**Background**

Integrators who fit out warehouses and factories want a robot that fetches loaded shelf racks and takes them to picking stations. It drives under a rack, lifts it off its own legs, carries it away and sets it down. The integrator supplies the racks, the charging docks and the fleet software. Its own technicians look after the robots on site, among trained staff.

**Goals**

- Carry 300 kg, with its centre of mass up to 0.9 m above the floor, at 1 m/s.
- Raise the rack's feet at least 30 mm off the floor.
- Work an eight-hour shift of mixed duty on one battery. One person changes the battery without tools within a minute, or the robot charges at its dock.
- Offer a touch screen to a standing person, between 1.0 and 1.4 m high.
- Stop without the help of software when an emergency stop is pressed, at either end or from standing height, and when any part of the outline touches something.
- Let one person push the stopped, loaded robot clear.
- Give access to fuses and electronics with hand tools, without removing the body covers.

**Constraints**

- The racks leave 260 mm clear beneath and 700 mm clear between their legs.
- The robot turns on the spot within a circle of 1.1 m.
- It works indoors, on dry, hard floors. It climbs ramps of 1 in 20 with full load and holds there without power. It crosses joints and sills of 3 mm from rest.
- Its own mass is at most 130 kg, to suit the technicians' lift tables.
- Gaps round the moving deck must not crush a finger (ISO 13854).
- Volume is 1,000 a year. It is a middle-priced product: cost matters, but so do uptime and easy repair.

# The design

**Loads and room**

1. **The loads come first.** The robot is planned at 115 kg, so it weighs 415 kg loaded, or 4.07 kN. Rolling at 2% takes 81 N and a ramp of 1 in 20 another 204 N: 285 N of thrust. The lift raises 300 kg and a deck of about 30 kg, or 3.2 kN.

2. **Height is short under the deck.** The lowered deck is 236 mm high, 24 mm under the rack. A stroke of 60 mm brings it to 296 mm and the feet 36 mm off the floor. Battery, lift and drives therefore lie side by side. The body is 925 x 620 mm over its contact strip, with round corners that sweep a circle of 988 mm about its middle.

**Keeping the drive wheels on the floor**

3. **Two drive wheels at mid-length and four castors.** Drive wheels at one end would swing the other end through a radius of 0.7 m or more. Six wheels on a rigid frame lose grip in any hollow. Sprung drive wheels fail differently: springs set for 1 kN when loaded would carry most of the empty robot's 1.13 kN. So each drive wheel shares a 12 mm S355 rocker with a rear castor, and its load rises with the payload. The rocker swings ±3 degrees, or ±12 mm at the wheel.

4. **The pivot lies 235 mm behind the axle**, behind the rear lift rollers, so the raised load presses the nose down. The nose should lift at about 2.7 m/s². At a friction of 0.6, grip allows about 630 N, or 1.5 m/s². The price is grip: with the castor's 28 mm trail, the wheel takes 128/363 = 35% of the pivot load going ahead, but 72/307 = 23% in reverse.

5. **The motor sits inside the wheel.** Only 67 mm lie between tyre and girder, too little for a geared motor in line with the axle. A bought direct-drive motor gives 14 N m, and two give 28/0.0825 = 339 N against the 285 N needed. The 165 mm wheel turns at 116 rpm for 1 m/s. A 6203 and a 6005 bearing carry the hub on a hollow 42CrMo4 axle, through which the leads leave. Spring-applied brakes of 16 N m hold 32/0.0825 = 388 N.

**Lifting 3.2 kN from a flat start**

6. **Levers, not a scissor.** A scissor with 400 mm arms folded to 40 mm starts at 3.2/0.1 = 32 kN. Here four 100 mm arms lie nearly level while 100 mm cranks hang nearly upright, so the pull starts at 3.2 x 98.5/94 = 3.4 kN, or about 3.6 kN with friction. One 16 x 5 ball screw needs 3.6 x 5/(2π x 0.9) = 3.2 N m. The geared motor gives 4.6 N m and has its own brake. Two drag links keep both lever shafts in step.

7. **The screw rocks on trunnions.** The crank pins dip 6 mm during the stroke, and a fixed screw would bend. Two 20 mm guide rods take the deck's side loads.

**Frame and battery**

8. **Flat plates that locate each other.** A 4 mm floor, 6 mm girders and 8 mm cross webs, all S235, meet by tabs in slots and are welded. The girders rise to 200 mm above the ground where the lift shafts need them, and two pads on each carry the lowered deck at 215 mm.

9. **The battery slides out to the left** through both girders. From above, the deck would have to come off first. The pack holds 25.6 V x 32 Ah = 819 Wh, or 8.2 hours at a mean of 100 W.

**Seeing, stopping and trapped fingers**

10. **A 20 mm slot under the deck** lets two scanners at opposite corners look out while a rack is overhead. Navigation scanners fit this height; safety-rated ones don't.

11. **Two relay channels stop the drives without software.** Stop buttons sit at two corners and on the mast. The contact strip stands 10 mm proud of the covers: 3 mm to switch and 7 mm of overtravel.

12. **The deck's rim stays 25 mm from fixed parts**, and a bellows closes the space inside.

13. **One extruded mast** of 56 x 96 mm carries the screen and hides its leads. The screen leans back 30 degrees for a standing reader.

**How each family is made at 1,000 a year**

- Frame, rockers, levers: laser-cut steel, bent where needed. Bores that must line up are finished after welding.
- Hubs and their covers: die-cast A380, turned at the bearing seats.
- Screw blocks and guide blocks: milled 6061, as their bores matter more than their outlines.
- Shafts, axles, pins: turned.
- Covers, arches, head shells: moulded PC-ABS, mostly 3 mm, with draft. Their ledges and windows justify the tools over several years.
- Bought: motors, brakes, castors, ball screw, bearings, battery, servo drive, computer, scanners, cameras, screen, bellows.

**Cables**

- Power runs mainly on the right and signals on the left, through grommets in the girders.
- Motor leads hang in slack loops that take the rockers' travel.

**Assembly**

1. Weld, finish-bore and coat the frame. Fit battery socket and servo drive.
2. Build the wheels on their rockers, slide these on to the shaft and fit the castors.
3. Lower in the lift linkage as one unit, then fit pivots and guides.
4. Fit scanners, electronics tray, mast, computer and looms.
5. Fit strips, arches, battery, covers and lid.
6. Set the lift frame on its rollers, draw up the guide rods, and fit bellows and deck plate.
7. Build the head and test the stops.

**Service**

- Six screws free the deck plate; the bellows lets go by its magnet tape.
- With the main switch off, a button on the head releases the brakes while it is held.

**Check against the brief**

- 300 kg at 1 m/s: met by calculation, 339 N against 81 N on the level, and the motors' 220 W allow 220/14 x 0.0825 = 1.3 m/s at that thrust. With the load's centre of mass 0.9 m up, the nose lifts at about 2.7 m/s², beyond the 1.5 m/s² that grip allows.
- Feet 30 mm clear: met, 36 mm.
- Rack: met, 23 mm free above the nose cap and 40 mm each side, but at most 40 - 15 = 25 mm once contact edges pass the wheels. The head overhangs the deck's front edge by about 20 mm, so racks taller than about 1.2 m must stand further back.
- Turning circle: met, 988 mm.
- Ramp: met by calculation, 339 N against 285 N to climb and 388 N against 204 N to hold. Grip in reverse, about 470 N on the level, is to be tested.
- 3 mm sills from rest: missed. About 2 mm is expected going ahead and 1 mm in reverse; 3 mm needs a run-up. All to be tested. The rockers' pivot must move nearer the axle for more grip; how far is to be worked out, as the nose then lifts sooner.
- Eight hours: to be tested. Steady loaded driving at full speed takes 81 W at the wheels alone and 2 x 19 = 38 W to hold the brakes off, over 100 W before losses and electronics, so the shift relies on pauses. The duty's mean power must be worked out, and the pack's ageing with it; if 819 Wh falls short, the pack must grow.
- Battery change within a minute, and dock charging: to be tested.
- Screen height: met, glass from about 1.06 to 1.27 m.
- Emergency stops: met in layout; to be tested. The two corner buttons lie only 90 mm above the floor, so a standing person relies on the one on the mast.
- Stop on any touch: missed. The strip leaves 270 mm open beside each drive wheel, the head stands 10 mm ahead of it, and a carried rack reaches out past it. With brakes and rolling drag slowing the robot at (388 + 81)/415 = 1.13 m/s², the overtravel suits only a creep: √(2 x 1.13 x 0.007) = 0.13 m/s at most, and less once the delay of relays and brakes is measured and counted. Down the ramp, with no drag to count on, a stop from 1 m/s takes 415/(2 x (388 - 204)) = 1.13 m once the brakes bite, if the tyres grip: to be tested. So safety-rated scanners outside the slot must guard more than that, both ways, across the rack and where its corners swing in a turn. A rack's legs would trip them, so the robot must creep in between these on its contact edges alone. Contact edges must close the open sides and cover the head; beside the wheels, where the hub caps lie 4 mm inside the outline, a 19 mm edge stands out at least 15 mm.
- Pushed clear: about 81 N on the level, to be tested. Up the ramp it takes 285 N, and down it the released robot runs off at 204 - 81 = 123 N until the button is let go. Whether one person can master that must be worked out; if not, it needs a towing point. A flat battery must be changed first.
- Electronics access: met. Fuses, boards and computer lie open under the deck plate; for the servo drive, the lift frame and the electronics tray come off too.
- Mass: planned at 115 kg; to be weighed.
- Finger gaps: missed. The rim stays 25 mm from fixed parts, but a hand still fits in, and the rising deck closes on the rack itself. A pressure-sensitive edge under the rim must stop the lowering deck, and the lift may push only lightly until the gap to the rack is too small for a fingertip. Whether it can feel a finger over the deck's weight and its own friction is to be tested.
- Middle price: not costed.

The scanners are not safety-rated, so person detection is not certified, and the mast hides a small area ahead of the nose. Trained staff can be hit too, so the new scanners must also see past the mast.

The model that follows doesn't have these changes yet. The scanners, contact edges, lift protection and pivot all hold up its release.

design.py (build123d, millimetres) builds the pieces and their assembly, and ends with product, the parts list, where each made piece names the folder of its shop programs. Its other words: bodies: what moves as one, the first standing still; joins: how the copies of a body hold; joints: a tree, each at 0 in the pose drawn; stops: copies that meet at the end of a range; loops: pins that close a linkage; couples: gears, screws, belts and cables; rolls: how it runs on the floor; order: each copy with the way it comes from, and how far; show: about six seconds of the product at work; along: threaded on before the wire is fixed; slings: cloth or cord fast to two bodies; carries: the load of its use; yearly: how many are made in a year; spec: the ratings, loads, sizes and flows of such a product; drives: what moves each axis; tools: tool points with their payload; unit: two parts of one bought reducer or screw; harnesses: wires and cables with their ends, holds and runs, cut to length. Part 1 of 4:

FILE: design.py
"""Autonomous shelf transport robot with a lifting deck. The mast end (-x) is the nose, -y the left side."""

import math
from functools import cache

from build123d import *


# Plan: straight sides, round corners, bowed ends. An inset is measured inward from the body's outline, which the contact strip stands out from.
LENGTH, WIDTH, HEIGHT = 925, 620, 1282
STRIP_PROUD, CORNER_R, BOW_R = 7, 140, 1600
END_X, SIDE_Y = LENGTH / 2 - STRIP_PROUD, WIDTH / 2 - STRIP_PROUD
CORNER_Y = SIDE_Y - CORNER_R
BOW_ANGLE = math.degrees(math.asin(CORNER_Y / (BOW_R - CORNER_R)))
CORNER_X = END_X - BOW_R + (BOW_R - CORNER_R) * math.cos(math.radians(BOW_ANGLE))

# Covers
WALL, DRAFT = 3, 2
STRIP_Z, STRIP_TOP, STRIP_INSET, STRIP_END = 23, 43, 12, 135
STRIP_LEAD_X, STRIP_LEAD_Z, BUMPER_END = 288, 37, 98
COVER_INSET, FLARE_INSET, COVER_Z, COVER_TOP, SHOULDER_R, FLANGE_INSET = 5, 3, 44, 160, 12, 60
NOSE_Z, NOSE_LOW, NOSE_HIGH, NOSE_WRAP, NOSE_T, NOSE_CREASE = 64, 162, 188, 24, 2.95, 24
LIGHT_Z, LIGHT_R, LIGHT_MID, LIGHT_SPAN, CREASE_Z, CREASE = 138, 113, 53, 72, 122, 0.8
LIGHT_SCREW_R, LIGHT_SCREW_ANGLE, LIGHT_PLUG_ANGLE = 121, 19, 28
WAIST_INSET, WAIST_TOP, SCAN_SLOT = 32, 188, 20
BAY_SIDE_X, BAY_END_Y = 262, 97
DOOR_X0, DOOR_X1, DOOR_Z0, DOOR_Z1, DOOR_GAP = -258, -110, 58, 140, 2
DOOR_PIVOT, DOOR_ARM_Z, DOOR_SWING, DOOR_NECK_R, HINGE_Z, HINGE_L = (-292, -282), 95, 85, 41, 82, 25
DOOR_SCREW_X, DOOR_BOSS_Y, MAGNET_X, MAGNET_Z, MAGNET_D, FINGER_NOTCH = (-238, -178), -286, -118, 122, 8, (18, 26)
ARCH_Z, ARCH_R, ARCH_OPEN_R, ARCH_STRETCH, ARCH_IN, ARCH_OUT, ARCH_CHORD = 86, 98, 85, 9, 246, 308, 132
SERVICE_X, SERVICE_Z, SERVICE_W, SERVICE_H = 433, 95, 170, 66
SERVICE_SCREWS, DOCK_PITCH, DOCK_DROP, CHARGE_RISE = (186, 58), 80, 16, 15
LID_T, FIX_HOLE = 1.5, 5.2  # the covers float 0.6 on their M4 screws
HOOP_X0, HOOP_X1, HOOP_Y, HOOP_R = -272, 326, 200, 20  # the wall behind the scan slot, inboard of both scanners' axes
POST_L, LID_TOP = WAIST_TOP - COVER_TOP - WALL, WAIST_TOP + SCAN_SLOT + 2 * LID_T

# Deck. Its rim stays a finger's gap (ISO 13854) from all that is fixed, and a bellows closes the room under it.
DECK_INSET, DECK_FRONT, DECK_R, DECK_Z, DECK_T, MAT_T, CAP_INSET, CAP_TOP = 5, -318, 70, 215, 3, 3, 21, 237
FINGER_GAP, PLEAT_DEPTH, PLEATS, TAPE_T = 25, 15, 4, 1.5
BELLOWS_INSET = DECK_T + FINGER_GAP
BAR_W, BAR_H, RAIL_W, RAIL_Y, RAIL_X0, RAIL_X1 = 30, 15, 40, 165.5, -268, 384
RIB_X, OUTRIGGER_L, PLATE_SCREW_X, MAT_HOLE = (-190, -45, 105, 215, 320), 62, (-250, 58, 366), 12

# Mast, head and stop buttons. The head's own x runs across the screen, y up it and z out of it.
MAST_X, MAST_D, MAST_W, MAST_R, MAST_WALL, MAST_TOP, MAST_SEAM = -388, 56, 96, 24, 2.5, 1030, 2
MAST_SEAT_Z, FOOT_T, PORTS, FOOT_SCREWS, MAST_WINDOW_Z = 80, 12, (20, 76), (128, 40), 157
CHEEK_X0, CHEEK_X1, CHEEK_Z = -31, 10, 1033
HEAD_X, HEAD_Z, HEAD_TILT = -407, 1167, 30
HEAD_W, HEAD_L, HEAD_R, BEZEL_DEPTH, HEAD_DEPTH, BEZEL_DRAFT = 170, 270, 18, 44, 54, 1.5
GLASS_W, GLASS_L, GLASS_T, LCD_W, LCD_L = 152, 246, 1.2, 140, 228
HEAD_SCREWS, BOSS_DEPTH, LEAF_Y, LEAF_SCREWS = (136, 244), 14, -55, (34, 54)
HEAD_CAMERA_Y, HEAD_CAMERA_Z, SPEAKER_AT, LEAF_W, HEAD_PLATE_T = 109, -25, (-28, 62), 48, 3
BUTTON_Y, BUTTON_Z, BUTTON_HOLE = (0, -35, -70), -25, 16.3  # reset, main switch and brake release, in the head's right side
STOP_Z, STOP_ANGLE, MAST_STOP_Z, STOP_SINK, STOP_HOLE = 90, 45, 835, 10, 22.3  # IEC 60947-5-1 panel hole
BEZEL_L, BEZEL_D = 57, 38

# Frame
FLOOR_Z, FLOOR_T, BRACKET_T, SEAT_T, WEB_T, MAST_SEAT_W, MAST_SEAT_L = 26, 4, 4, 8, 8, 180, 66
FLOOR_TOP = FLOOR_Z + FLOOR_T
GIRDER_Y, PLATE_T, GIRDER_TOP, GIRDER_END, GIRDER_STEP, SHELF_Z = 180, 6, 200, 395, 317, 132
GIRDER_IN, GIRDER_OUT = GIRDER_Y - PLATE_T / 2, GIRDER_Y + PLATE_T / 2
CASTOR_X, CASTOR_H, CASTOR_D, CASTOR_TRAIL, CASTOR_TWIN, CASTOR_PLATE, CASTOR_HOLES, SEAT_HALF = 335, 100, 75, 28, 16, 80, 60, 80
WEB_X, REAR_WEB_X = CASTOR_X - SEAT_HALF, 140
LOOM_X, LOOM_Z, PACK_LEAD_AT = (-292, 228), 130, (-98, 100)
ARCH_FIX, CORNER_FIX, END_FIX, BRACKET_REACH = (109, 262), (265, 255), (400, 100), 18
TAB_Z, TAB_L, TAB_PLAY = 24, 30, 0.2  # each upright of the frame stands on tabs in slots of the floor
GIRDER_TAB_L, WEB_TAB_Y, STAY_TAB_X, SERVICE_TAB_Y, LUG_TAB_X = 40, 110, -305, 70, 190
SEAT_TAB_L, SEAT_TAB_Y, BRACKET_TAB_L, CAMERA_TAB_Y = 16, 32, 10, 10
SCANNER_AT, SCANNER_W, SCANNER_EARS = (365, 213), 50, 62
CAMERA_X, CAMERA_Y, CAMERA_Z, CAMERA_HOLES = -410, 105, 122, 45
CAMERA_SCREWS = [(-CAMERA_HOLES / 2, 0), (CAMERA_HOLES / 2, 0)]

# Battery and electronics
PACK_X, PACK_Y0, PACK_Y1, PACK_Z, PACK_W, PACK_H = -187, -276, 264, 61, 110, 73  # 819 Wh in 4.3 litres: 16 cells 33 x 140 in three banks, and the BMS
SOCKET_L, SOCKET_LEAD_Z = 18, 12
TRAY_T, ROOF_Z, LATCH_X, LATCH_TRAVEL, POLES, DATA_PINS = 2, 136, 36, 5, [(-8, 0), (8, 0)], [(0, -4), (0, 0), (0, 4)]
MOUTH_Y, FLAP_ANGLE, FLAP_L, STRIKE_L, ROOF_FLAP_Y, ROOF_FLAP_L, ROOF_TAB_Y = -275, 30, 14, 13, -266, 22, (-230, 0, 225)
STRIKE_Y = MOUTH_Y - FLAP_L * math.cos(math.radians(FLAP_ANGLE)) - TRAY_T / 2
SHEET_X0, SHEET_X1, SHEET_W, SHEET_Z = -25, 255, 264, 140  # electronics tray
POSTS = [(x, s * y) for x, y in ((-15, 76), (210, 118)) for s in (-1, 1)]
BOARD_T, BOARD_Z, BOARD_MARGIN = 1.6, 150, 5
POWER_AT, POWER_SIZE, CONTROL_AT, CONTROL_SIZE = (115, 76), (170, 100), (120, -72), (160, 80)
DRIVE_AT, DRIVE_SIZE, DRIVE_HOLES = (58, 128), (126, 86, 32), (138, 70)
COMPUTER_SIZE, COMPUTER_HOLES = (104, 120, 38), (80, 132)

# Drive modules. A wheel's own z is its axis and points outward.
TRACK, WHEEL_D, WHEEL_W, CAP_D = 550, 165, 50, 136
AXLE_Z = WHEEL_D / 2
RIM_D, RIM_GROOVES, GROOVE_W, GROOVE_DEPTH, HUB_SCREW_R, DRUM_END = 140, (-15, 0, 15), 4, 1.5, 67, -44
ROTOR_D, STATOR_D, STACK_Z0, STACK_Z1, KEY_Z = 128, 113, -36, 12, -23
AXLE_BORE, STATOR_SEAT, SPIGOT_D, FLANGE_D, FLANGE_T, AXLE_PCD = 9, 22, 25, 56, 10, 42
OUTER_BEARING_Z, INNER_BEARING_Z, BEARING_W = 10, -47, 12  # 6203 and 6005
OUTER_SEAT_R, INNER_SEAT_R = 19.99, 23.49  # N7
BEARING_PLAY, BEARING_FLOAT = 0.015, 0.2  # the standing inner rings slip on; the 6005 locates the wheel and the 6203 floats
BRAKE_D, BRAKE_PCD, BRAKE_SQUARE, BRAKE_LEAD = 124, 112, 58, (0, 40)
# Each rocker carries a drive wheel and a rear castor. Its pivot lies behind the rear lift rollers, so that the loaded frame keeps its nose down
# at the drives' peak thrust; the two drive wheels bear a quarter of the loaded weight.
ROCKER_AT, ROCKER_Y, ROCKER_T, ROCK = (235, 43), 189, 12, 3
ROCKER_HEAD_D, ROCKER_BACK, ROCKER_STOP_T, GIRDER_HEEL = BRAKE_D + 4, 88, 8, ROCKER_AT[0] + 24
ROCKER_HUMP, ROCKER_DIP, ROCKER_RELIEF_R = (302, 146), (324, 124), 6  # the neck is deep over the castor pad's edge, and dips under the rear scanner
ROCKER_SHAFT_D, TUBE_BORE, TUBE_SPIGOT, TUBE_D, TUBE_L, BUSH_FLANGE = 25, 28, 36, 40, 32, 1.5
TUBE_Y = GIRDER_OUT + 0.3 + BUSH_FLANGE
ROCKER_CLIP_Y = TUBE_Y + TUBE_L + BUSH_FLANGE + 1.2

# Lift
STROKE, SHAFT_X, SHAFT_Z, SHAFT_D, JOURNAL_D = 60, (-75, 285), 180, 30, 20
ARM_L, ARM_ANGLE, ARM_Y, ARM_T, ARM_FLAT, ROLLER_D = 100, -10, 148, 8, 11, 22
CRANK_L, CRANK_ANGLE, CRANK_FLAT, BLOCK_HALF, LINK_BOW, LEVER_HUB_R, LEVER_TIP_R = 100, 20, 13, 44, 32, 24, 15
PIN_D, PIN_SINK, PIN_GROOVE, PIN_NECK, PIN_HEAD, PIN_BUSH_D, SPACER_D = 12, 24, 17, 10, 17, 14, 25
TRUNNION_X, LEAD, MOTOR_FACE, MOTOR_L, MOTOR_PCD, NUT_PCD = 212, 5, -58, 165, 47, 38
REAMER_WAY = 20  # through the girders, in line with the trunnion lugs' bores
SCREW_END, MOTOR_SCREW_Z, COUPLING_SCREW_Z, THRUST_W = 150, -10, (-47, -26), 15.9  # 3201 bearing
THRUST_Z = 10 - THRUST_W
COUPLING_SCREW_X, COUPLING_SEAT, KEY_HOLE = 9.5, 4, 7.5  # the clamp screws lie beside the axis
SHOE_BACK, SHOE_W, SHOE_T, SHOE_SCREWS, SHOE_TRACK, SHOE_JAW = 95, 56, 15, 34, 18, 8
GUIDE_X, GUIDE_Y, GUIDE_Z, GUIDE_W, GUIDE_H, GUIDE_FRONT, GUIDE_SCREWS, PIVOT_PCD = RIB_X[2], 215, 142, 54, 84, 17, (60, 38), 43
ROD_D, ROD_L, ROD_FLATS, ROD_FLAT_L, ROD_SINK, BUSH_D, BUSH_LEAD_IN = 20, 183, 17, 24, 4, 23, 0.8
SENSOR_R, SWITCH_ANGLES = 44, (-8, 23)  # the rear arm's edge crosses a limit sensor 3.5 of lift before each stop, and the deck creeps from there
ARM_EDGE = math.degrees(math.asin(LEVER_HUB_R / SENSOR_R) - math.asin((LEVER_HUB_R - LEVER_TIP_R) / ARM_L))
SENSORS = [(SHAFT_X[1] - SENSOR_R * math.cos(math.radians(a - ARM_EDGE)), SHAFT_Z + SENSOR_R * math.sin(math.radians(a - ARM_EDGE))) for a in SWITCH_ANGLES]
ROLLER_Z = SHAFT_Z + ARM_L * math.sin(math.radians(ARM_ANGLE))
PIN_X = [x + CRANK_L * math.sin(math.radians(CRANK_ANGLE)) for x in SHAFT_X]
PIN_Z = SHAFT_Z - CRANK_L * math.cos(math.radians(CRANK_ANGLE))
CRANK_Y, LINK_Y = BLOCK_HALF + 2, BLOCK_HALF + 9.5
CRANK_RAISED = math.radians(CRANK_ANGLE + ARM_ANGLE) - math.asin((ROLLER_Z + STROKE - SHAFT_Z) / ARM_L)
NUT_RAISED = math.hypot(SHAFT_X[1] + CRANK_L * math.sin(CRANK_RAISED) - TRUNNION_X, SHAFT_Z - CRANK_L * math.cos(CRANK_RAISED) - PIN_Z)

PITCH = {3: 0.5, 4: 0.7, 5: 0.8, 6: 1, 8: 1.25}
CUT, KEEP = Mode.SUBTRACT, Mode.INTERSECT


# ---------------------------------------------------------------- Sketches and features


def polar(r, angle, centre=(0, 0)):
    return centre[0] + r * math.cos(math.radians(angle)), centre[1] + r * math.sin(math.radians(angle))


def four(size, centre=(0, 0)):
    """The corners of a rectangular hole pattern."""
    return [(centre[0] + i * size[0] / 2, centre[1] + j * size[1] / 2) for i in (-1, 1) for j in (-1, 1)]


def square_circle(pcd):
    return [polar(pcd / 2, a) for a in (45, 135, 225, 315)]


def board_holes(size, centre=(0, 0)):
    """A board is screwed down at its corners and at the middle of its long edges."""
    w, h = size[0] - 2 * BOARD_MARGIN, size[1] - 2 * BOARD_MARGIN
    return four((w, h), centre) + [(centre[0], centre[1] + j * h / 2) for j in (-1, 1)]


def rect(w, h, r=0, at=(0, 0)):
    with BuildSketch() as sketch:
        with Locations(at):
            RectangleRounded(w, h, r) if r else Rectangle(w, h)
    return sketch.face()


def span(x0, x1, y0, y1, r=0):
    return rect(abs(x1 - x0), abs(y1 - y0), r, ((x0 + x1) / 2, (y0 + y1) / 2))


def disc(d, at=(0, 0)):
    with BuildSketch() as sketch:
        with Locations(at):
            Circle(d / 2)
    return sketch.face()


def slot(length, d, at=(0, 0), angle=0):
    with BuildSketch() as sketch:
        with Locations(at):
            SlotOverall(length, d, rotation=angle) if length > d else Circle(d / 2)
    return sketch.face()


def outline(*points):
    """A polygon; a third number rounds that corner."""
    with BuildSketch() as sketch:
        Polygon(*[p[:2] for p in points], align=None)
        for x, y, r in (p for p in points if len(p) == 3):
            fillet(sketch.vertices().sort_by_distance((x, y, 0))[0], r)
    return sketch.face()


def lever(length, hub_r, tip_r):
    """Two bosses joined by their tangents, along x."""
    a = math.degrees(math.acos((hub_r - tip_r) / length))
    with BuildSketch() as sketch:
        with BuildLine():
            hub = CenterArc((0, 0), hub_r, a, 360 - 2 * a)
            tip = CenterArc((length, 0), tip_r, -a, 2 * a)
            Line(hub @ 1, tip @ 0)
            Line(tip @ 1, hub @ 0)
        make_face()
    return sketch.face()


def sector(r0, r1, a0, a1, centre=(0, 0)):
    with BuildSketch() as sketch:
        with BuildLine():
            outer = CenterArc(centre, r1, a0, a1 - a0)
            inner = CenterArc(centre, r0, a0, a1 - a0)
            Line(outer @ 0, inner @ 0)
            Line(outer @ 1, inner @ 1)
        make_face()
    return sketch.face()


def plan(inset):
    """The body's outline seen from above."""
    r = CORNER_R - inset
    with BuildSketch() as sketch:
        with BuildLine():
            for way, turn in ((1, 0), (-1, 180)):
                CenterArc((way * CORNER_X, -way * CORNER_Y), r, turn - 90, 90 - BOW_ANGLE)
                CenterArc((way * (END_X - BOW_R), 0), BOW_R - inset, turn - BOW_ANGLE, 2 * BOW_ANGLE)
                CenterArc((way * CORNER_X, way * CORNER_Y), r, turn + BOW_ANGLE, 90 - BOW_ANGLE)
                Line((CORNER_X, way * (CORNER_Y + r)), (-CORNER_X, way * (CORNER_Y + r)))
        make_face()
    return sketch.face()


def plan_ahead(inset, x, r):
    """The plan ahead of x, its two new corners rounded."""
    with BuildSketch() as sketch:
        add(plan(inset))
        add(span(x, -LENGTH, -WIDTH, WIDTH), mode=KEEP)
        fillet([v for v in sketch.vertices() if abs(v.X - x) < 0.01], r)
    return sketch.face()


def mast_section(grow=0, at=(0, 0)):
    return rect(MAST_D + 2 * grow, MAST_W + 2 * grow, MAST_R + grow, at)


def head_section(inset=0):
    return rect(HEAD_W - 2 * inset, HEAD_L - 2 * inset, HEAD_R - inset)


def pad(sketch, start, end, mode=Mode.ADD, along="z"):
    """Extrudes a sketch into the piece. Its coordinates are (x, y) along z, (x, z) along y and (y, z) along x."""
    plane, way = {"z": (Plane.XY, Vector(0, 0, 1)), "y": (Plane.XZ, Vector(0, 1, 0)), "x": (Plane.YZ, Vector(1, 0, 0))}[along]
    return extrude(Pos(way * min(start, end)) * (plane * sketch), amount=abs(end - start), dir=way, mode=mode)


def drill(d, points, start, end, along="z"):
    for point in points:
        pad(disc(d, point), start, end, CUT, along)


def turned(*points, mode=Mode.ADD):
    """Revolves an outline of (radius, z) points about z."""
    return revolve(Plane.XZ * outline(*points), Axis.Z, mode=mode)


def tap(d, depth, mouths, out):
    """Blind tapped holes, drilled three pitches deeper than the thread."""
    core, bottom = round(d - PITCH[d] + 0.01, 1) / 2, -depth - 3 * PITCH[d]
    hole = turned((0, 0), (0, bottom - 0.6 * core), (core, bottom), (core, -depth), (d / 2, -depth), (d / 2, 0), mode=Mode.PRIVATE)
    add([Plane(mouth, z_dir=out) * hole for mouth in mouths], mode=CUT)


def drafted(sketch, z0, z1, angle=1, edge=0):
    """A solid on the sketch that narrows from z0 to z1, its far edge rounded."""
    with BuildPart() as solid:
        extrude(sketch, amount=abs(z1 - z0), taper=angle)
        if edge:
            fillet(solid.edges().group_by(Axis.Z)[-1], edge)
    return Pos(0, 0, z0) * (solid.solid() if z1 > z0 else solid.solid().mirror(Plane.XY))


def folded(line, t, r):
    """The section of a bent sheet from the corners of its middle line."""
    points = [Vector(p) for p in line]
    ways = [(b - a).normalized() for a, b in zip(points, points[1:])]
    sides = {1: [], -1: []}
    for point, a, b in zip(points, [ways[0], *ways], [*ways, ways[-1]]):
        mitre, turn = Vector(-a.Y - b.Y, a.X + b.X) / (1 + a.dot(b)), a.cross(b).Z
        for side, corners in sides.items():
            p = point + mitre * (side * t / 2)
            corners.append((p.X, p.Y, r if turn * side > 0 else r + t) if abs(turn) > 1e-6 else (p.X, p.Y))
    return outline(*sides[-1], *sides[1][::-1])


def place(x, y, z, out=(0, 0, 1), across=None):
    """A place whose z points along out, and whose x points along across."""
    return Location(Plane((x, y, z), x_dir=across, z_dir=out))


# ---------------------------------------------------------------- Skin

CORNER = (CORNER_X, CORNER_Y)
BOTH = [Rot(0, 0, 0), Rot(0, 0, 180)]
HEAD = place(HEAD_X, 0, HEAD_Z, (-math.cos(math.radians(HEAD_TILT)), 0, math.sin(math.radians(HEAD_TILT))), (0, -1, 0))
TAIL_LIGHTS = [Pos(CORNER_X, s * CORNER_Y, LIGHT_Z) * Rot(0, 0, s * LIGHT_MID) for s in (1, -1)]
LIGHT_SCREWS = [polar(LIGHT_SCREW_R, s * LIGHT_SCREW_ANGLE) for s in (-1, 1)]


def skin_r(z):
    """The covers' corner radius at a height."""
    return CORNER_R - COVER_INSET - (z - COVER_Z) * math.tan(math.radians(DRAFT))


TAIL_STOP_WINDOW = Pos(*polar(skin_r(STOP_Z), STOP_ANGLE, CORNER), STOP_Z) * Rot(0, 0, STOP_ANGLE + 90) * Rot(90, 0, 0)


@cache
def skin(depth=0):
    """The body within the light covers' outer face, or within a face that lies so deep under it."""
    return drafted(plan(CORNER_R - skin_r(0) + depth), 0, COVER_TOP - depth, DRAFT, SHOULDER_R - depth)


def nose_outline(grow=0):
    low, high, top = NOSE_LOW + grow, NOSE_HIGH + grow, COVER_TOP + 2
    return outline((-low, NOSE_Z - grow, 12 + grow), (low, NOSE_Z - grow, 12 + grow), (high, top), (-high, top))


def nose_layer(grow, depth):
    """The skin in the nose panel's place, down to a depth."""
    with BuildPart() as layer:
        pad(nose_outline(grow), CORNER_X, LENGTH / 2, along="x")
        pad(plan(NOSE_WRAP + grow), 0, DECK_Z, CUT)
        add(skin(depth), mode=CUT)
    return layer.part


def light_pockets(grow):
    half = LIGHT_SPAN / 2 + grow / 2
    return [at * drafted(sector(LIGHT_R - grow, CORNER_R, -half, half), COVER_TOP + 1 - LIGHT_Z, -grow, 1.5) for at in TAIL_LIGHTS]


def creases():
    """A shallow step that runs under each front light and down beside the nose panel."""
    with BuildPart() as steps:
        pad(nose_outline(NOSE_CREASE), CORNER_X, LENGTH / 2, along="x")
        pad(plan(NOSE_WRAP), 0, DECK_Z, CUT)
        split(bisect_by=Plane.XY.offset(NOSE_Z - 2))
        for s in (-1, 1):
            pad(sector(LIGHT_R, CORNER_R, s * LIGHT_MID + 4 - LIGHT_SPAN / 2, s * LIGHT_MID - 4 + LIGHT_SPAN / 2, (CORNER_X, s * CORNER_Y)), CREASE_Z, LIGHT_Z + 1)
        add(skin(CREASE), mode=CUT)
    return steps.part


def flare(depth):
    """The covers flare out over the contact strip, which stands 10 proud of them: 3 to switch and 7 of overtravel."""
    return drafted(plan(FLARE_INSET + depth), COVER_Z, COVER_Z + 16, 17)


def stop_window():
    """The stop bezel's opening as the mould's side core draws it, along x; the bezel's flange hides its edges."""
    r, half, straight = skin_r(STOP_Z), BEZEL_D / 2 + 0.4, (BEZEL_L - BEZEL_D) / 2
    y0, y1, y2, y3 = [polar(radius, STOP_ANGLE + math.degrees(math.asin(s / radius)), CORNER)[1]
                      for radius, s in ((r - WALL, -BEZEL_L / 2 - 0.2), (r - WALL, -straight - 0.5), (r, straight + 1.5), (r, BEZEL_L / 2 + 0.4))]
    with BuildSketch() as window:
        add(span(y1, y2, STOP_Z - half, STOP_Z + half))
        for centre, reach in ((y1, y1 - y0), (y2, y3 - y2)):
            with Locations((centre, STOP_Z)):
                Ellipse(reach, half)
    return window.face()


def cover_body(nose, depth):
    """The body within a cover's outer or inner face, less the recesses for lights and nose panel."""
    with BuildPart() as body:
        add([skin(depth), flare(depth)])
        add(light_pockets(depth), mode=CUT)
        if nose:
            add(nose_layer(depth, depth + WALL), mode=CUT)
        if nose and not depth:
            add(creases(), mode=CUT)
    return body.part


def end_cover(nose):
    """A U-shaped cover round the +x end, with its light ledges, stop button window and top flange."""
    with BuildPart() as cover:
        add(cover_body(nose, 0))
        pad(span(0, LENGTH, -WIDTH, WIDTH), COVER_Z, DECK_Z, KEEP)
        add(cover_body(nose, WALL), mode=CUT)
        if nose:
            pad(mast_section(1.5, (-MAST_X, 0)), COVER_Z, DECK_Z, CUT)
        pad(plan(FLANGE_INSET), COVER_Z, DECK_Z, CUT)
        pad(rect(SCANNER_W + 102, SCANNER_W + 2, 11, (SCANNER_AT[0] - 50, SCANNER_AT[1])), COVER_TOP - WALL - 1, DECK_Z, CUT)
        drill(2 * ARCH_R + 1, [(0, ARCH_Z)], -WIDTH, WIDTH, "y")
        drill(FIX_HOLE, [(x, s * y) for x, y in (ARCH_FIX, CORNER_FIX, END_FIX) for s in (-1, 1)], LIGHT_Z, DECK_Z)
        for at in TAIL_LIGHTS:
            plug = Rot(0, 0, LIGHT_PLUG_ANGLE) * rect(9, 11, 1.5, (LIGHT_SCREW_R, 0))
            extrude([at * f for f in (plug, *[disc(3.3, p) for p in LIGHT_SCREWS])], amount=-WALL - 1, mode=CUT)
        pad(stop_window(), CORNER_X, LENGTH, CUT, "x")
    return cover.part


def camera_windows():
    return [slot(78, 16, (s * CAMERA_Y, CAMERA_Z)) for s in (-1, 1)]


def door_outline(inset=0):
    return span(DOOR_X0 + inset, DOOR_X1 - inset, DOOR_Z0 + inset, DOOR_Z1 - inset, 6 - inset)


def make_front_cover():
    with BuildPart() as cover:
        add(end_cover(nose=True), rotation=(0, 0, 180))
        for window in camera_windows():
            pad(window, -LENGTH, CAMERA_X, CUT, "x")
        pad(door_outline(), -WIDTH, PACK_Y0, CUT, "y")
    return cover.part


def make_rear_cover():
    with BuildPart() as cover:
        add(end_cover(nose=False))
        pad(rect(SERVICE_W, SERVICE_H, 10, (0, SERVICE_Z)), SERVICE_X, LENGTH, CUT, "x")
    return cover.part


def make_nose_panel():
    with BuildPart() as panel:
        add(nose_layer(-0.4, NOSE_T), rotation=(0, 0, 180))
        add(skin(), mode=KEEP)
        for window in camera_windows():
            pad(window, -LENGTH, CAMERA_X, CUT, "x")
    return panel.part


def make_light_lens():
    top, foot, head, t = COVER_TOP - LIGHT_Z, skin_r(LIGHT_Z), skin_r(COVER_TOP), 2.5
    half = LIGHT_SPAN / 2 - 0.4
    with BuildPart() as lens:
        turned((foot, 0.2), (head, top, SHOULDER_R), (LIGHT_R - 2, top), (LIGHT_R - 2, top - t), (head - t, top - t, SHOULDER_R - t), (foot - t, 0.2))
        add(drafted(sector(LIGHT_R, CORNER_R, -half, half), 0, top + 1), mode=KEEP)
        for point in LIGHT_SCREWS:
            add(drafted(disc(6.4, point), top - t + 0.8, BOARD_T))
            add(drafted(disc(2.4, point), BOARD_T, top - t - 2, 0.5), mode=CUT)
    return lens.part


def make_light_board():
    with BuildPart() as board:
        pad(sector(LIGHT_R + 1.2, LIGHT_R + 15, 1 - LIGHT_SPAN / 2, LIGHT_SPAN / 2 - 1), 0, BOARD_T)
        drill(3.2, LIGHT_SCREWS, 0, BOARD_T)
    return board.part


def waist_line(depth, bay):
    """The waist's outline, cut back across the corner where a scanner stands."""
    with BuildSketch() as line:
        add(plan(WAIST_INSET + depth))
        if bay:
            a, b = Vector(BAY_SIDE_X, SIDE_Y - WAIST_INSET), Vector(END_X - WAIST_INSET, BAY_END_Y)
            way = (b - a).normalized()
            inward = Vector(way.Y, -way.X)
            split(bisect_by=Plane(a + inward * depth, z_dir=inward))
    return line.face()


def waist_panel(side, bay):
    """A quarter of the dark band between covers and scan slot: a wall on a flange."""
    root = COVER_TOP + WALL
    with BuildPart() as wall:
        add(drafted(waist_line(0, bay), COVER_TOP, WAIST_TOP, 0.8))
        add(drafted(waist_line(2.8, bay), WAIST_TOP, root, 0.8), mode=CUT)
    with BuildSketch() as opening:
        add(plan(FLANGE_INSET))
        add(waist_line(8, bay), mode=KEEP)
        add(mast_section(1.5, (-MAST_X, 0)))
    with BuildPart() as panel:
        add(drafted(plan(WAIST_INSET), COVER_TOP, root, 0.8))
        add(wall.part)
        pad(opening.face(), COVER_TOP, root, CUT)
        add(drafted(span(0.2, LENGTH, side * 0.2, side * WIDTH), COVER_TOP, DECK_Z, 0.6), mode=KEEP)
        drill(2 * ARCH_R + 1, [(0, ARCH_Z)], -WIDTH, WIDTH, "y")
        pad(rect(ARCH_CHORD, WIDTH), COVER_TOP, root + 0.5, CUT)
        drill(FIX_HOLE, [(x, side * y) for x, y in (ARCH_FIX, CORNER_FIX, END_FIX)], COVER_TOP, root)
        if bay:
            pad(rect(SCANNER_W + 2, SCANNER_W + 2, 11, SCANNER_AT), COVER_TOP, root, CUT)
    return panel.part


def make_waist_panel():
    return waist_panel(-1, bay=False)


def make_scanner_panel():
    return waist_panel(1, bay=True)


def make_wheel_arch():
    """Its z points outward, from the inner edge of the hood."""
    depth = ARCH_OUT - ARCH_IN
    with BuildPart() as arch:
        add(drafted(disc(2 * ARCH_R, (0, ARCH_Z)), 0, depth, 1, 4))
        pad(slot(2 * ARCH_FIX[0] + 14, 14, (0, ARCH_Z)), 0, WALL)
        add(drafted(disc(2 * (ARCH_R - WALL), (0, ARCH_Z)), 0, depth - WALL, 1, 1), mode=CUT)
        add(drafted(span(-150, 150, COVER_Z, 250), 0, depth + 1), mode=KEEP)
        add(drafted(slot(2 * (ARCH_OPEN_R + ARCH_STRETCH), 2 * ARCH_OPEN_R, (0, AXLE_Z), 90), depth - WALL, depth + 1), mode=CUT)
        drill(FIX_HOLE, [(s * ARCH_FIX[0], ARCH_Z) for s in (-1, 1)], 0, WALL)
    return arch.part


def make_battery_door():
    face = CORNER_Y + skin_r(DOOR_Z1) - WALL + 2
    with BuildPart() as door:
        add(skin())
        pad(door_outline(DOOR_GAP), -WIDTH, PACK_Y0, KEEP, "y")
        add(skin(WALL), mode=CUT)
        pad(rect(2 * FINGER_NOTCH[0], FINGER_NOTCH[1], 8, (DOOR_X1, (DOOR_Z0 + DOOR_Z1) / 2)), -WIDTH, PACK_Y0, CUT, "y")
        for x in DOOR_SCREW_X:
            add(Plane.XZ * drafted(disc(6.4, (x, DOOR_ARM_Z + 5)), face, -DOOR_BOSS_Y))
            drill(2.3, [(x, DOOR_ARM_Z + 5)], DOOR_BOSS_Y - 7.6, DOOR_BOSS_Y, "y")
        add(Plane.XZ * drafted(disc(MAGNET_D + 3.4, (MAGNET_X, MAGNET_Z)), face, 1 - STRIKE_Y))
        add(Plane.XZ * drafted(disc(MAGNET_D - 1, (MAGNET_X, MAGNET_Z)), 1 - STRIKE_Y, face - 1.5), mode=CUT)
        drill(MAGNET_D + 0.1, [(MAGNET_X, MAGNET_Z)], STRIKE_Y - 3, STRIKE_Y, "y")
    return door.part


def make_door_arm():
    # Gooseneck hinge arm about the door's pivot; its spoke meets the cover when the door is open
    foot, spoke = DOOR_BOSS_Y - DOOR_PIVOT[1], DOOR_SWING - 12.8
    with BuildPart() as arm:
        pad(sector(DOOR_NECK_R - 3, DOOR_NECK_R + 4, -3, spoke + 5), 0, 10)
        pad(Rot(0, 0, spoke) * span(0, DOOR_NECK_R, -3, 4), 0, 10)
        pad(span(0, DOOR_NECK_R, DOOR_NECK_R, 2 * DOOR_NECK_R), 0, 10, CUT)
        pad(disc(17), 0, 10)
        pad(span(DOOR_NECK_R - 3.2, DOOR_SCREW_X[1] - DOOR_PIVOT[0] + 7, foot, foot + 6), 0, 10)
        drill(12, [(0, 0)], 0, 10)
        drill(3.2, [(x - DOOR_PIVOT[0], 5) for x in DOOR_SCREW_X], foot, foot + 6, "y")
    return arm.part


def make_contact_strip():
    with BuildPart() as strip:
        pad(plan(-STRIP_PROUD), STRIP_Z, STRIP_TOP)
        fillet(strip.edges().filter_by(Plane.XY), 6)
        pad(plan(STRIP_INSET), STRIP_Z, STRIP_TOP, CUT)
        pad(span(STRIP_END, LENGTH, -WIDTH, WIDTH), 0, COVER_Z, KEEP)
        cut_sockets(STRIP_PORT)
    return strip.part


def make_stop_bezel():
    """The yellow well of a corner stop button; its z points out of the cover."""
    r = skin_r(STOP_Z)
    with BuildPart() as bezel:
        pad(slot(BEZEL_L + 7, BEZEL_D + 6), -STOP_SINK, 2)
        drill(2 * r + 0.1, [(0, -r)], -BEZEL_D, BEZEL_D, "y")
        add(drafted(slot(BEZEL_L, BEZEL_D), 1, -STOP_SINK - 2))
        pad(disc(2 * r + 3, (0, -r)), -BEZEL_D, BEZEL_D, KEEP, "y")
        add(drafted(slot(BEZEL_L - 3.4, BEZEL_D - 3.4), 2, -STOP_SINK), mode=CUT)
        drill(STOP_HOLE, [(0, 0)], -STOP_SINK - 2, 0)
    return bezel.part


def make_stop_cup():
    r = BEZEL_D / 2
    with BuildPart() as cup:
        turned((STOP_HOLE / 2, -STOP_SINK - 2), (r - 0.3, -STOP_SINK - 2, 1), (r - 0.05, 0), (r + 3, 0), (r + 2.9, 1.5), (r - 1.7, 1.5),
               (r - 2, -STOP_SINK), (STOP_HOLE / 2, -STOP_SINK))
    return cup.part


def nose_cap_body(depth):
    return drafted(plan_ahead(CAP_INSET + depth, DECK_FRONT - FINGER_GAP - depth, 18 - depth), DECK_Z, CAP_TOP - depth, DRAFT, 6 - depth)


CAP_SEAT = WAIST_TOP + LID_T + POST_L


def make_nose_cap():
    with BuildPart() as cap:
        add(nose_cap_body(0))
        add(nose_cap_body(WALL), mode=CUT)
        pad(mast_section(1, (MAST_X, 0)), DECK_Z, CAP_TOP, CUT)
        for point in [(-END_FIX[0], s * END_FIX[1]) for s in (-1, 1)]:  # screw wells
            add(drafted(disc(14, point), CAP_TOP - 1, CAP_SEAT))
            add(drafted(disc(9.6, point), CAP_TOP, CAP_SEAT + 2.5), mode=CUT)
            drill(FIX_HOLE, [point], CAP_SEAT, CAP_TOP)
    return cap.part


def deck_outline(inset=0):
    half = SIDE_Y - DECK_INSET - inset
    with BuildSketch() as sketch:
        add(plan(DECK_INSET + inset))
        add(span(0, LENGTH, -WIDTH, WIDTH), mode=KEEP)
        add(span(DECK_FRONT + inset, CORNER_X / 2, -half, half, DECK_R - inset))
    return sketch.face()


SHOE_SCREW_X = [x - SHOE_BACK + s * SHOE_SCREWS / 2 for x in SHAFT_X for s in (-1, 1)]
DECK_SCREWS = [(x, s * RAIL_Y) for x in SHOE_SCREW_X for s in (-1, 1)]
PLATE_SCREWS = [(x, s * RAIL_Y) for x in PLATE_SCREW_X for s in (-1, 1)]


def make_deck_plate():
    """It comes off the lift frame by six screws, and lays fuses, boards and computer open."""
    with BuildPart() as plate:
        pad(deck_outline(), 0, DECK_T)
        drill(5.5, PLATE_SCREWS, 0, DECK_T)
    return plate.part


def make_deck_rim():
    with BuildPart() as rim:
        pad(deck_outline(), 0, BAR_H)
        pad(deck_outline(DECK_T), 0, BAR_H, CUT)
        pad(rect(20, 1, at=(DECK_FRONT, 0)), 0, BAR_H, CUT)  # root gap of the butt weld that closes the hoop
    return rim.part


def make_deck_mat():
    with BuildPart() as mat:
        pad(deck_outline(2), 0, MAT_T)
        drill(MAT_HOLE, PLATE_SCREWS, 0, MAT_T)
    return mat.part


def make_bellows():
    # Folded, between the lid's roof and the deck plate; its pleats open to 90
    height, flange, cloth = DECK_Z + BAR_H - TAPE_T - LID_TOP, 1.5, 3
    step = (height - 2 * flange) / (2 * PLEATS)
    folds = [((PLEAT_DEPTH - cloth) * (k % 2), flange + k * step) for k in range(2 * PLEATS + 1)]
    section = outline((0, 0), (PLEAT_DEPTH, 0), (PLEAT_DEPTH, flange), *[(u + cloth, z) for u, z in folds], (PLEAT_DEPTH, height - flange), (PLEAT_DEPTH, height), (0, height), *folds[::-1])
    with BuildPart() as bellows:
        sweep(Pos(DECK_FRONT + BELLOWS_INSET, 0, 0) * (Plane.XZ * section), deck_outline(BELLOWS_INSET).outer_wire())
    return bellows.part


def make_magnet_tape():
    # Holds the bellows' upper flange to the deck plate, and lets go when the plate is taken off
    with BuildPart() as tape:
        pad(deck_outline(BELLOWS_INSET), -TAPE_T, 0)
        pad(deck_outline(BELLOWS_INSET + PLEAT_DEPTH), -TAPE_T, 0, CUT)
    return tape.part


def rim_grooves():
    return [Pos(0, 0, z - GROOVE_W / 2) * make_ring(RIM_D + 2, RIM_D - 2 * GROOVE_DEPTH, GROOVE_W) for z in RIM_GROOVES]


def make_tyre():
    """Vulcanised on to the blasted and primed hub, and keyed into its grooves."""
    r, half = WHEEL_D / 2, WHEEL_W / 2
    with BuildPart() as tyre:
        turned((RIM_D / 2, -half), (r, -half, 8), (r, half, 8), (RIM_D / 2, half))
        add(rim_grooves())
    return tyre.part


CAP_INSIDE = [(2.75, 28), (24, 28), (53.5, 26.4), (57.5, 28.8), (63.2, 28.8), (65.7, 26.5), (65.8, 25)]


def make_hub_cap():
    r = CAP_D / 2
    with BuildPart() as cap:
        turned(*CAP_INSIDE, (r, 25), (r - 0.2, 27.5, 2), (r - 4, 31, 3), (57, 31, 2), (53, 28.6, 2), (24, 30.2), (12, 30.2), (11, 31), (2.75, 31))
    return cap.part


MAST_Z = MAST_SEAT_Z + FOOT_T


def mast_profile():
    """The extrusion: a rounded tube with four screw ports, and a seam down each side."""
    with BuildSketch() as void:
        add(mast_section(-MAST_WALL))
        for x, y in four(PORTS):
            add(slot(22, 11, (x, y + math.copysign(5.5, y)), 90), mode=CUT)
    with BuildSketch() as profile:
        add(mast_section())
        add([void.face(), *[disc(5, p) for p in four(PORTS)]], mode=CUT)
        add([rect(MAST_SEAM, 2 * CREASE, at=(0, s * MAST_W / 2)) for s in (-1, 1)], mode=CUT)
    return profile.face()


def make_mast():
    with BuildPart() as mast:
        pad(mast_profile(), MAST_Z, MAST_TOP)
        drill(6, four(PORTS), MAST_Z, MAST_Z + 22)
        drill(6, four(PORTS), MAST_TOP - 22, MAST_TOP)
        drill(BEZEL_D, [(0, MAST_STOP_Z)], -MAST_D, MAST_D, "x")
        pad(slot(60, 30, (0, MAST_WINDOW_Z), 90), MAST_D / 2 - 5, MAST_D, CUT, "x")  # cable window
    return mast.part


def head_back_z(x, under=0):
    """The height of the head's back, or of a plane so far under it, at x from the mast's axis."""
    tilt = math.radians(HEAD_TILT)
    return HEAD_Z + ((x + MAST_X - HEAD_X) * math.cos(tilt) - HEAD_DEPTH - under) / math.sin(tilt)


NECK_TOP = head_back_z(MAST_D / 2)


def neck_side():
    return outline((-40, MAST_TOP), (40, MAST_TOP), (40, NECK_TOP), (MAST_D / 2, NECK_TOP), (-31, head_back_z(-31)), (-40, head_back_z(-31)))


def neck_body(depth):
    """A sleeve, with a flat cheek on each side that the head's back cuts to a triangle."""
    half = MAST_W / 2 + 1.6 + CREASE - depth
    with BuildPart() as body:
        add(drafted(mast_section(1.6 - depth), NECK_TOP, MAST_TOP, 0.7))
        add(drafted(span(CHEEK_X0 + depth, CHEEK_X1 - depth, -half, half, 4 - depth), NECK_TOP, CHEEK_Z + depth, 0.7))
    return body.part


def make_neck():
    with BuildPart() as neck:
        add(neck_body(0))
        add(neck_body(MAST_WALL), mode=CUT)
        pad(neck_side(), -MAST_W, MAST_W, KEEP, "y")
    return neck.part


def bezel_body(depth):
    return drafted(head_section(depth), -BEZEL_DEPTH, -depth * 1.15, BEZEL_DRAFT, 5 - depth)


def make_head_bezel():
    with BuildPart() as bezel:
        add(bezel_body(0))
        add(bezel_body(WALL), mode=CUT)
        add(drafted(head_section(1.4), -BEZEL_DEPTH, 2.2 - BEZEL_DEPTH), mode=CUT)
        add(drafted(rect(GLASS_W + 1, GLASS_L + 1, 9.5), 0, -GLASS_T), mode=CUT)
        pad(rect(LCD_W + 2, LCD_L + 2, 2), -10, 0, CUT)
        for point in four(HEAD_SCREWS):
            add(drafted(disc(6.6, point), -WALL, -BOSS_DEPTH))
            drill(2.3, [point], -BOSS_DEPTH, -4.5)
        pad(slot(78, 16, (0, HEAD_CAMERA_Z)), -HEAD_L, -HEAD_CAMERA_Y, CUT, "y")
        drill(16, [(0, HEAD_CAMERA_Z)], HEAD_CAMERA_Y, HEAD_L, "y")
        drill(BUTTON_HOLE, [(y, BUTTON_Z) for y in BUTTON_Y], -HEAD_W, 0, "x")
    return bezel.part


def back_body(depth):
    return drafted(head_section(depth), -BEZEL_DEPTH, depth - HEAD_DEPTH, 3, 7 - depth)


def head_openings(z0, z1):
    # Screw holes, cable way and speaker slots, alike in the head's back and its plate
    drill(4.6, four(LEAF_SCREWS, (0, LEAF_Y)), z0, z1)
    pad(slot(50, 20, (0, LEAF_Y + 4), 90), z0, z1, CUT)
    for k in range(-2, 3):
        pad(slot(16, 2.2, (SPEAKER_AT[0] + 5 * k, SPEAKER_AT[1]), 90), z0, z1, CUT)


def make_head_back():
    with BuildPart() as back:
        add(drafted(head_section(1.6), -BEZEL_DEPTH, 2 - BEZEL_DEPTH))
        pad(head_section(WALL), -BEZEL_DEPTH, 0, CUT)
        add(back_body(0))
        add(back_body(WALL), mode=CUT)
        for point in four(HEAD_SCREWS):
            add(drafted(disc(11.6, point), 1 - HEAD_DEPTH, -BOSS_DEPTH))
            add(drafted(disc(7.6, point), -HEAD_DEPTH, -BOSS_DEPTH - 2), mode=CUT)
            drill(3.3, [point], -HEAD_DEPTH, 0)
        head_openings(-HEAD_DEPTH, WALL - HEAD_DEPTH)
    return back.part


def make_touch_screen():
    with BuildPart() as screen:
        pad(rect(GLASS_W, GLASS_L, 9), -GLASS_T, 0)
        pad(rect(LCD_W, LCD_L, 1), -7, -GLASS_T)
        pad(span(-45, 45, 40, 75, 2), -21, -7)  # display board with USB hub, radio and amplifier
        cut_sockets(*SCREEN_PORTS.values())
    return screen.part


# ---------------------------------------------------------------- Frame

CASTORS = four((2 * CASTOR_X, 2 * GIRDER_Y))
SEAT_TOP, ROOF_TOP, SCANNER_Z = CASTOR_H + SEAT_T, ROOF_Z + FLOOR_T, SHELF_Z + FLOOR_T
LID_FIXES = four((2 * ARCH_FIX[0], 2 * ARCH_FIX[1])) + four((2 * END_FIX[0], 2 * END_FIX[1]))[::-1]
PIVOT_SCREWS = [polar(PIVOT_PCD / 2, a) for a in (0, 180, 270)]
SCANNER_SCREWS = [(s * SCANNER_EARS / 2, 0) for s in (-1, 1)]
BRACKET_SCREWS = [(x, SCANNER_Z + 11.5) for x in (272, 305)]
TRAY_HALF = PACK_W / 2 + 1 + TRAY_T
GIRDER_TAB_X, STAY_Y, WEBS = (-215, -110, 110, ROCKER_AT[0]), (MAST_SEAT_W - SEAT_T) / 2, (-WEB_X, REAR_WEB_X)
BRACKETS = [Pos(x, y, 0) * Rot(0, 0, math.copysign(90, y)) for x, y in LID_FIXES[:4]]
BRACKETS += [Pos(x, y, 0) * Rot(0, 0, math.copysign(90, -x * y)) for x, y in four((2 * CORNER_FIX[0], 2 * CORNER_FIX[1]))]
BRACKETS += [Pos(x, y, 0) * Rot(0, 0, 180 * (x < 0)) for x, y in LID_FIXES[4:]]


def hat(half, top):
    half, top = half - SEAT_T / 2, top - SEAT_T / 2
    return [(-half, TAB_Z), (-half, top), (half, top), (half, TAB_Z)]


# Bent sheets: middle line, thickness, inside radius
SEAT_BEND = hat(SEAT_HALF, SEAT_TOP), SEAT_T, 10
MAST_SEAT_BEND = hat(MAST_SEAT_W / 2, MAST_SEAT_Z), SEAT_T, 10
COVER_BRACKET_BEND = [(-BRACKET_REACH, TAB_Z), (-BRACKET_REACH, COVER_TOP - WALL - 2), (8, COVER_TOP - WALL - 2)], BRACKET_T, 4
SCANNER_BRACKET_BEND = [(GIRDER_IN - 1.5, SCANNER_Z + 19), (GIRDER_IN - 1.5, SCANNER_Z - 1.5), (SCANNER_AT[1] + 16, SCANNER_Z - 1.5)], 3, 3
TRAY_BEND = [(1 - TRAY_HALF, ROOF_TOP), (1 - TRAY_HALF, PACK_Z - 1), (TRAY_HALF - 1, PACK_Z - 1), (TRAY_HALF - 1, ROOF_TOP)], TRAY_T, 2
FLAP_BEND = [(-4, 0), (0, 0), polar(FLAP_L, FLAP_ANGLE)], TRAY_T, 2
STRIKE_BEND = [*FLAP_BEND[0], polar(STRIKE_L, 90, FLAP_BEND[0][-1])], TRAY_T, 2
ROOF_BEND = [polar(ROOF_FLAP_L, 180 - FLAP_ANGLE, (ROOF_FLAP_Y, ROOF_Z + 2)), (ROOF_FLAP_Y, ROOF_Z + 2), (PACK_Y1 + 2 * PLATE_T, ROOF_Z + 2)], FLOOR_T, 4
SHEET_BEND = [(1 - SHEET_W / 2, -14), (1 - SHEET_W / 2, 1), (SHEET_W / 2 - 1, 1), (SHEET_W / 2 - 1, -14)], TRAY_T, 2
HEAD_BRACKET_BEND = [(21, head_back_z(21, 2)), (-23, head_back_z(-23, 2)), (-23, MAST_TOP + 2), (MAST_D / 2 - MAST_WALL, MAST_TOP + 2)], BRACKET_T, 4
HEAD_PLATE_BEND = [(s * (HEAD_CAMERA_Y - 1.5), z) for s, z in ((-1, -12), (-1, WALL + 1.5 - HEAD_DEPTH), (1, WALL + 1.5 - HEAD_DEPTH), (1, -12))], HEAD_PLATE_T, 3


def tab(middle, length=TAB_L):
    return span(middle - length / 2, middle + length / 2, TAB_Z, FLOOR_TOP)


def tab_slot(w, h, at=(0, 0)):
    return rect(w + TAB_PLAY, h + TAB_PLAY, at=at)


def leave_tabs(*tabs):
    """Cuts the legs of a bent piece back to the floor's top, all but their tabs."""
    with BuildSketch() as waste:
        add(tab(0, WIDTH))
        add(tabs, mode=CUT)
    pad(waste.sketch, -LENGTH, LENGTH, CUT, "x")


def rocked(x, z, angle=ROCK):
    """Where a point of the rocker stands when the castor is right up, or, at minus that angle, the drive wheel."""
    return polar(math.dist((x, z), ROCKER_AT), math.degrees(math.atan2(z - ROCKER_AT[1], x - ROCKER_AT[0])) + angle, ROCKER_AT)


ROCKER_STOP_Z = rocked(0, AXLE_Z, -ROCK)[1] + ROCKER_HEAD_D / 2

def make_floor_plate():
    slots = [tab_slot(WEB_T, TAB_L, (x + WEB_T / 2, s * WEB_TAB_Y)) for x in WEBS for s in (-1, 1)]
    slots += [tab_slot(SEAT_T, SEAT_TAB_L, at) for castor in CASTORS[:2] for at in four((2 * SEAT_HALF - SEAT_T, 2 * SEAT_TAB_Y), castor)]
    slots += [at * tab_slot(BRACKET_T, BRACKET_TAB_L, (-BRACKET_REACH, 0)) for at in BRACKETS]
    for s in (-1, 1):
        slots += [tab_slot(GIRDER_TAB_L, PLATE_T, (x, s * GIRDER_Y)) for x in GIRDER_TAB_X]
        slots += [tab_slot(TAB_L, t, (x, s * y)) for t, x, y in ((SEAT_T, MAST_X, STAY_Y), (PLATE_T, STAY_TAB_X, STAY_Y), (PLATE_T, LUG_TAB_X, CRANK_Y + PLATE_T / 2))]
        slots += [tab_slot(3, TAB_L, (CAMERA_X + 1.5, s * (CAMERA_Y + CAMERA_TAB_Y))), tab_slot(BRACKET_T, TAB_L, (SERVICE_X - BRACKET_T / 2, s * SERVICE_TAB_Y))]
    with BuildPart() as floor:
        pad(plan(STRIP_INSET), 0, FLOOR_T)
        drill(2 * (SEAT_HALF - SEAT_T), CASTORS, 0, FLOOR_T)
        for s in (-1, 1):
            pad(span(-80, 80, s * (ROCKER_Y - 3), s * LENGTH, 2), 0, FLOOR_T, CUT)
            pad(span(ROCKER_AT[0] - 28, ROCKER_AT[0] + 42, s * GIRDER_OUT, s * 260, 2), 0, FLOOR_T, CUT)
        extrude(slots, amount=FLOOR_T, mode=CUT)
        drill(5.5, POSTS, 0, FLOOR_T)
        drill(6.2, [DOOR_PIVOT, (ROCKER_AT[0], 0)], 0, FLOOR_T)
        drill(4, four(DRIVE_HOLES, DRIVE_AT), 0, FLOOR_T)
    return floor.part


def make_girder():
    """Drawn flat: its y is the height above the floor. The lowered deck rests on its two pads, and its tail stops the rocker."""
    step, root, tail = GIRDER_STEP, rocked(GIRDER_HEEL + 4, SEAT_TOP), rocked(GIRDER_STEP + 4, SEAT_TOP)
    with BuildPart() as girder:
        pad(outline((-WEB_X, FLOOR_TOP), (GIRDER_HEEL, FLOOR_TOP), (GIRDER_HEEL, root[1], 8), (step, tail[1]), (step, GIRDER_TOP, 14), (-125, GIRDER_TOP, 20), (-170, 158, 20),
                    (-step, 158, 10), (-step, SHELF_Z, 4), (-GIRDER_END, SHELF_Z), (-GIRDER_END, SEAT_TOP), (-WEB_X, SEAT_TOP, 3)), 0, PLATE_T)
        extrude([*[tab(x, GIRDER_TAB_L) for x in GIRDER_TAB_X], rect(TAB_L, 2 * FLOOR_T, at=(-SCANNER_AT[0], SHELF_Z)),
                 *[span(x - BAR_W / 2, x + BAR_W / 2, GIRDER_TOP, DECK_Z) for x in RIB_X[1::2]]], amount=PLATE_T)
        pad(span(PACK_X - TRAY_HALF - 0.5, PACK_X + TRAY_HALF + 0.5, PACK_Z - TRAY_T, ROOF_TOP + 0.5), 0, PLATE_T, CUT)
        pad(span(-60, 62, 50, 145, 20), 0, PLATE_T, CUT)
        pad(tab_slot(SEAT_TAB_L, ROCKER_STOP_T, (0, ROCKER_STOP_Z + ROCKER_STOP_T / 2)), 0, PLATE_T, CUT)
        drill(28, [*[(x, LOOM_Z) for x in LOOM_X], PACK_LEAD_AT], 0, PLATE_T)
        drill(ROCKER_SHAFT_D + TAB_PLAY, [ROCKER_AT], 0, PLATE_T)
        drill(REAMER_WAY, [(TRUNNION_X, PIN_Z)], 0, PLATE_T)
        for x in SHAFT_X:
            drill(32.3, [(x, SHAFT_Z)], 0, PLATE_T)
            pad(rect(JOURNAL_D + 1, 30, at=(x, SHAFT_Z + 15)), 0, PLATE_T, CUT)
            drill(5, [(x + u, SHAFT_Z + v) for u, v in PIVOT_SCREWS], 0, PLATE_T)
        drill(5, BRACKET_SCREWS, 0, PLATE_T)
        drill(6, four(GUIDE_SCREWS[::-1], (GUIDE_X, GUIDE_Z)), 0, PLATE_T)
        drill(8, SENSORS, 0, PLATE_T)
    return girder.part


def make_rocker_stop():
    """Its tab is welded into the girder. The rocker's head meets it when the drive wheel is right up."""
    with BuildPart() as stop:
        pad(outline((-20, GIRDER_OUT), (20, GIRDER_OUT), (20, ROCKER_Y + ROCKER_T, 5), (-20, ROCKER_Y + ROCKER_T, 5)), 0, ROCKER_STOP_T)
        pad(span(-SEAT_TAB_L / 2, SEAT_TAB_L / 2, GIRDER_IN - 4, GIRDER_OUT), 0, ROCKER_STOP_T)
    return stop.part


def make_cross_web():
    with BuildPart() as web:
        pad(outline((-GIRDER_IN, FLOOR_TOP), (GIRDER_IN, FLOOR_TOP), (GIRDER_IN, 90), (88, 90, 8), (66, 52, 8), (-66, 52, 8), (-88, 90, 8), (-GIRDER_IN, 90)), 0, WEB_T)
        extrude([tab(-WEB_TAB_Y), tab(WEB_TAB_Y)], amount=WEB_T)
    return web.part


def make_castor_seat():
    with BuildPart() as seat:
        pad(folded(*SEAT_BEND), -42, 42, along="y")
        leave_tabs(tab(-SEAT_TAB_Y, SEAT_TAB_L), tab(SEAT_TAB_Y, SEAT_TAB_L))
        drill(8, four((CASTOR_HOLES, CASTOR_HOLES)), CASTOR_H, SEAT_TOP)
    return seat.part


FOOT_DOWELS = [(s * FOOT_SCREWS[0] / 2, 0) for s in (-1, 1)]


def make_mast_seat():
    """Its x runs across the robot."""
    with BuildPart() as seat:
        pad(folded(*MAST_SEAT_BEND), -MAST_SEAT_L / 2, MAST_SEAT_L / 2, along="y")
        leave_tabs(tab(0))
        drill(8, four(FOOT_SCREWS), MAST_SEAT_Z - SEAT_T, MAST_SEAT_Z)
        drill(6, FOOT_DOWELS, MAST_SEAT_Z - SEAT_T, MAST_SEAT_Z)
    return seat.part


def make_mast_stay():
    """Leads a push on the head from the mast seat's leg into the cross web."""
    root = MAST_X + MAST_SEAT_L / 2
    with BuildPart() as stay:
        pad(outline((root, FLOOR_TOP), (-WEB_X, FLOOR_TOP), (-WEB_X, FLOOR_TOP + 15), (root, FLOOR_TOP + 32)), 0, PLATE_T)
        pad(tab(STAY_TAB_X), 0, PLATE_T)
    return stay.part


def make_cover_bracket():
    with BuildPart() as bracket:
        pad(folded(*COVER_BRACKET_BEND), -8, 8, along="y")
        leave_tabs(tab(0, BRACKET_TAB_L))
        drill(4, [(0, 0)], LIGHT_Z, COVER_TOP)
        drill(4, [(0, ARCH_Z)], -30, 0, "x")
    return bracket.part


def make_camera_bracket():
    """Drawn flat: its x runs outward, its y is the height above the floor."""
    with BuildPart() as bracket:
        pad(outline((-10, FLOOR_TOP), (28, FLOOR_TOP), (28, CAMERA_Z + 13, 3), (-28, CAMERA_Z + 13, 3), (-28, CAMERA_Z - 13, 3), (-10, CAMERA_Z - 13, 5)), 0, 3)
        pad(tab(CAMERA_TAB_Y), 0, 3)
        drill(3.4, [(x, CAMERA_Z) for x, _ in CAMERA_SCREWS], 0, 3)
        pad(rect(20, 14, 3, (0, CAMERA_Z)), 0, 3, CUT)
    return bracket.part


def make_service_bracket():
    with BuildPart() as bracket:
        pad(span(-101, 101, FLOOR_TOP, SERVICE_Z + 41, 2), 0, BRACKET_T)
        extrude([tab(-SERVICE_TAB_Y), tab(SERVICE_TAB_Y)], amount=BRACKET_T)
        pad(rect(SERVICE_W - 6, SERVICE_H, 8, (0, SERVICE_Z)), 0, BRACKET_T, CUT)
        drill(4, four(SERVICE_SCREWS, (0, SERVICE_Z)), 0, BRACKET_T)
    return bracket.part


def make_scanner_shelf():
    with BuildPart() as shelf:
        pad(span(-39, 39, GIRDER_IN - 6 - SCANNER_AT[1], 16, 6), 0, FLOOR_T)
        pad(Pos(*SCANNER_AT).inverse() * plan(WAIST_INSET), 0, FLOOR_T, KEEP)
        pad(tab_slot(TAB_L, PLATE_T, (0, GIRDER_Y - SCANNER_AT[1])), 0, FLOOR_T, CUT)
        drill(4, SCANNER_SCREWS, 0, FLOOR_T)
    return shelf.part


def make_scanner_bracket():
    """Holds the rear scanner over the rocker. Its x runs across the robot, its y toward the nose."""
    x, y = SCANNER_AT
    with BuildPart() as bracket:
        pad(folded(*SCANNER_BRACKET_BEND), -x - 39, 8 - BRACKET_SCREWS[0][0], along="y")
        pad(Rot(0, 0, -90) * plan(WAIST_INSET), 0, DECK_Z, KEEP)
        pad(span(0, WIDTH, -GIRDER_STEP - 5, 0), 0, SCANNER_Z + 4, CUT)
        pad(span(0, GIRDER_IN + 4, -LENGTH, 13 - x), 0, DECK_Z, CUT)
        drill(5.5, [(-u, z) for u, z in BRACKET_SCREWS], 0, GIRDER_IN, "x")
        drill(4, [(y, u - x) for u, _ in SCANNER_SCREWS], 0, SCANNER_Z)
    return bracket.part
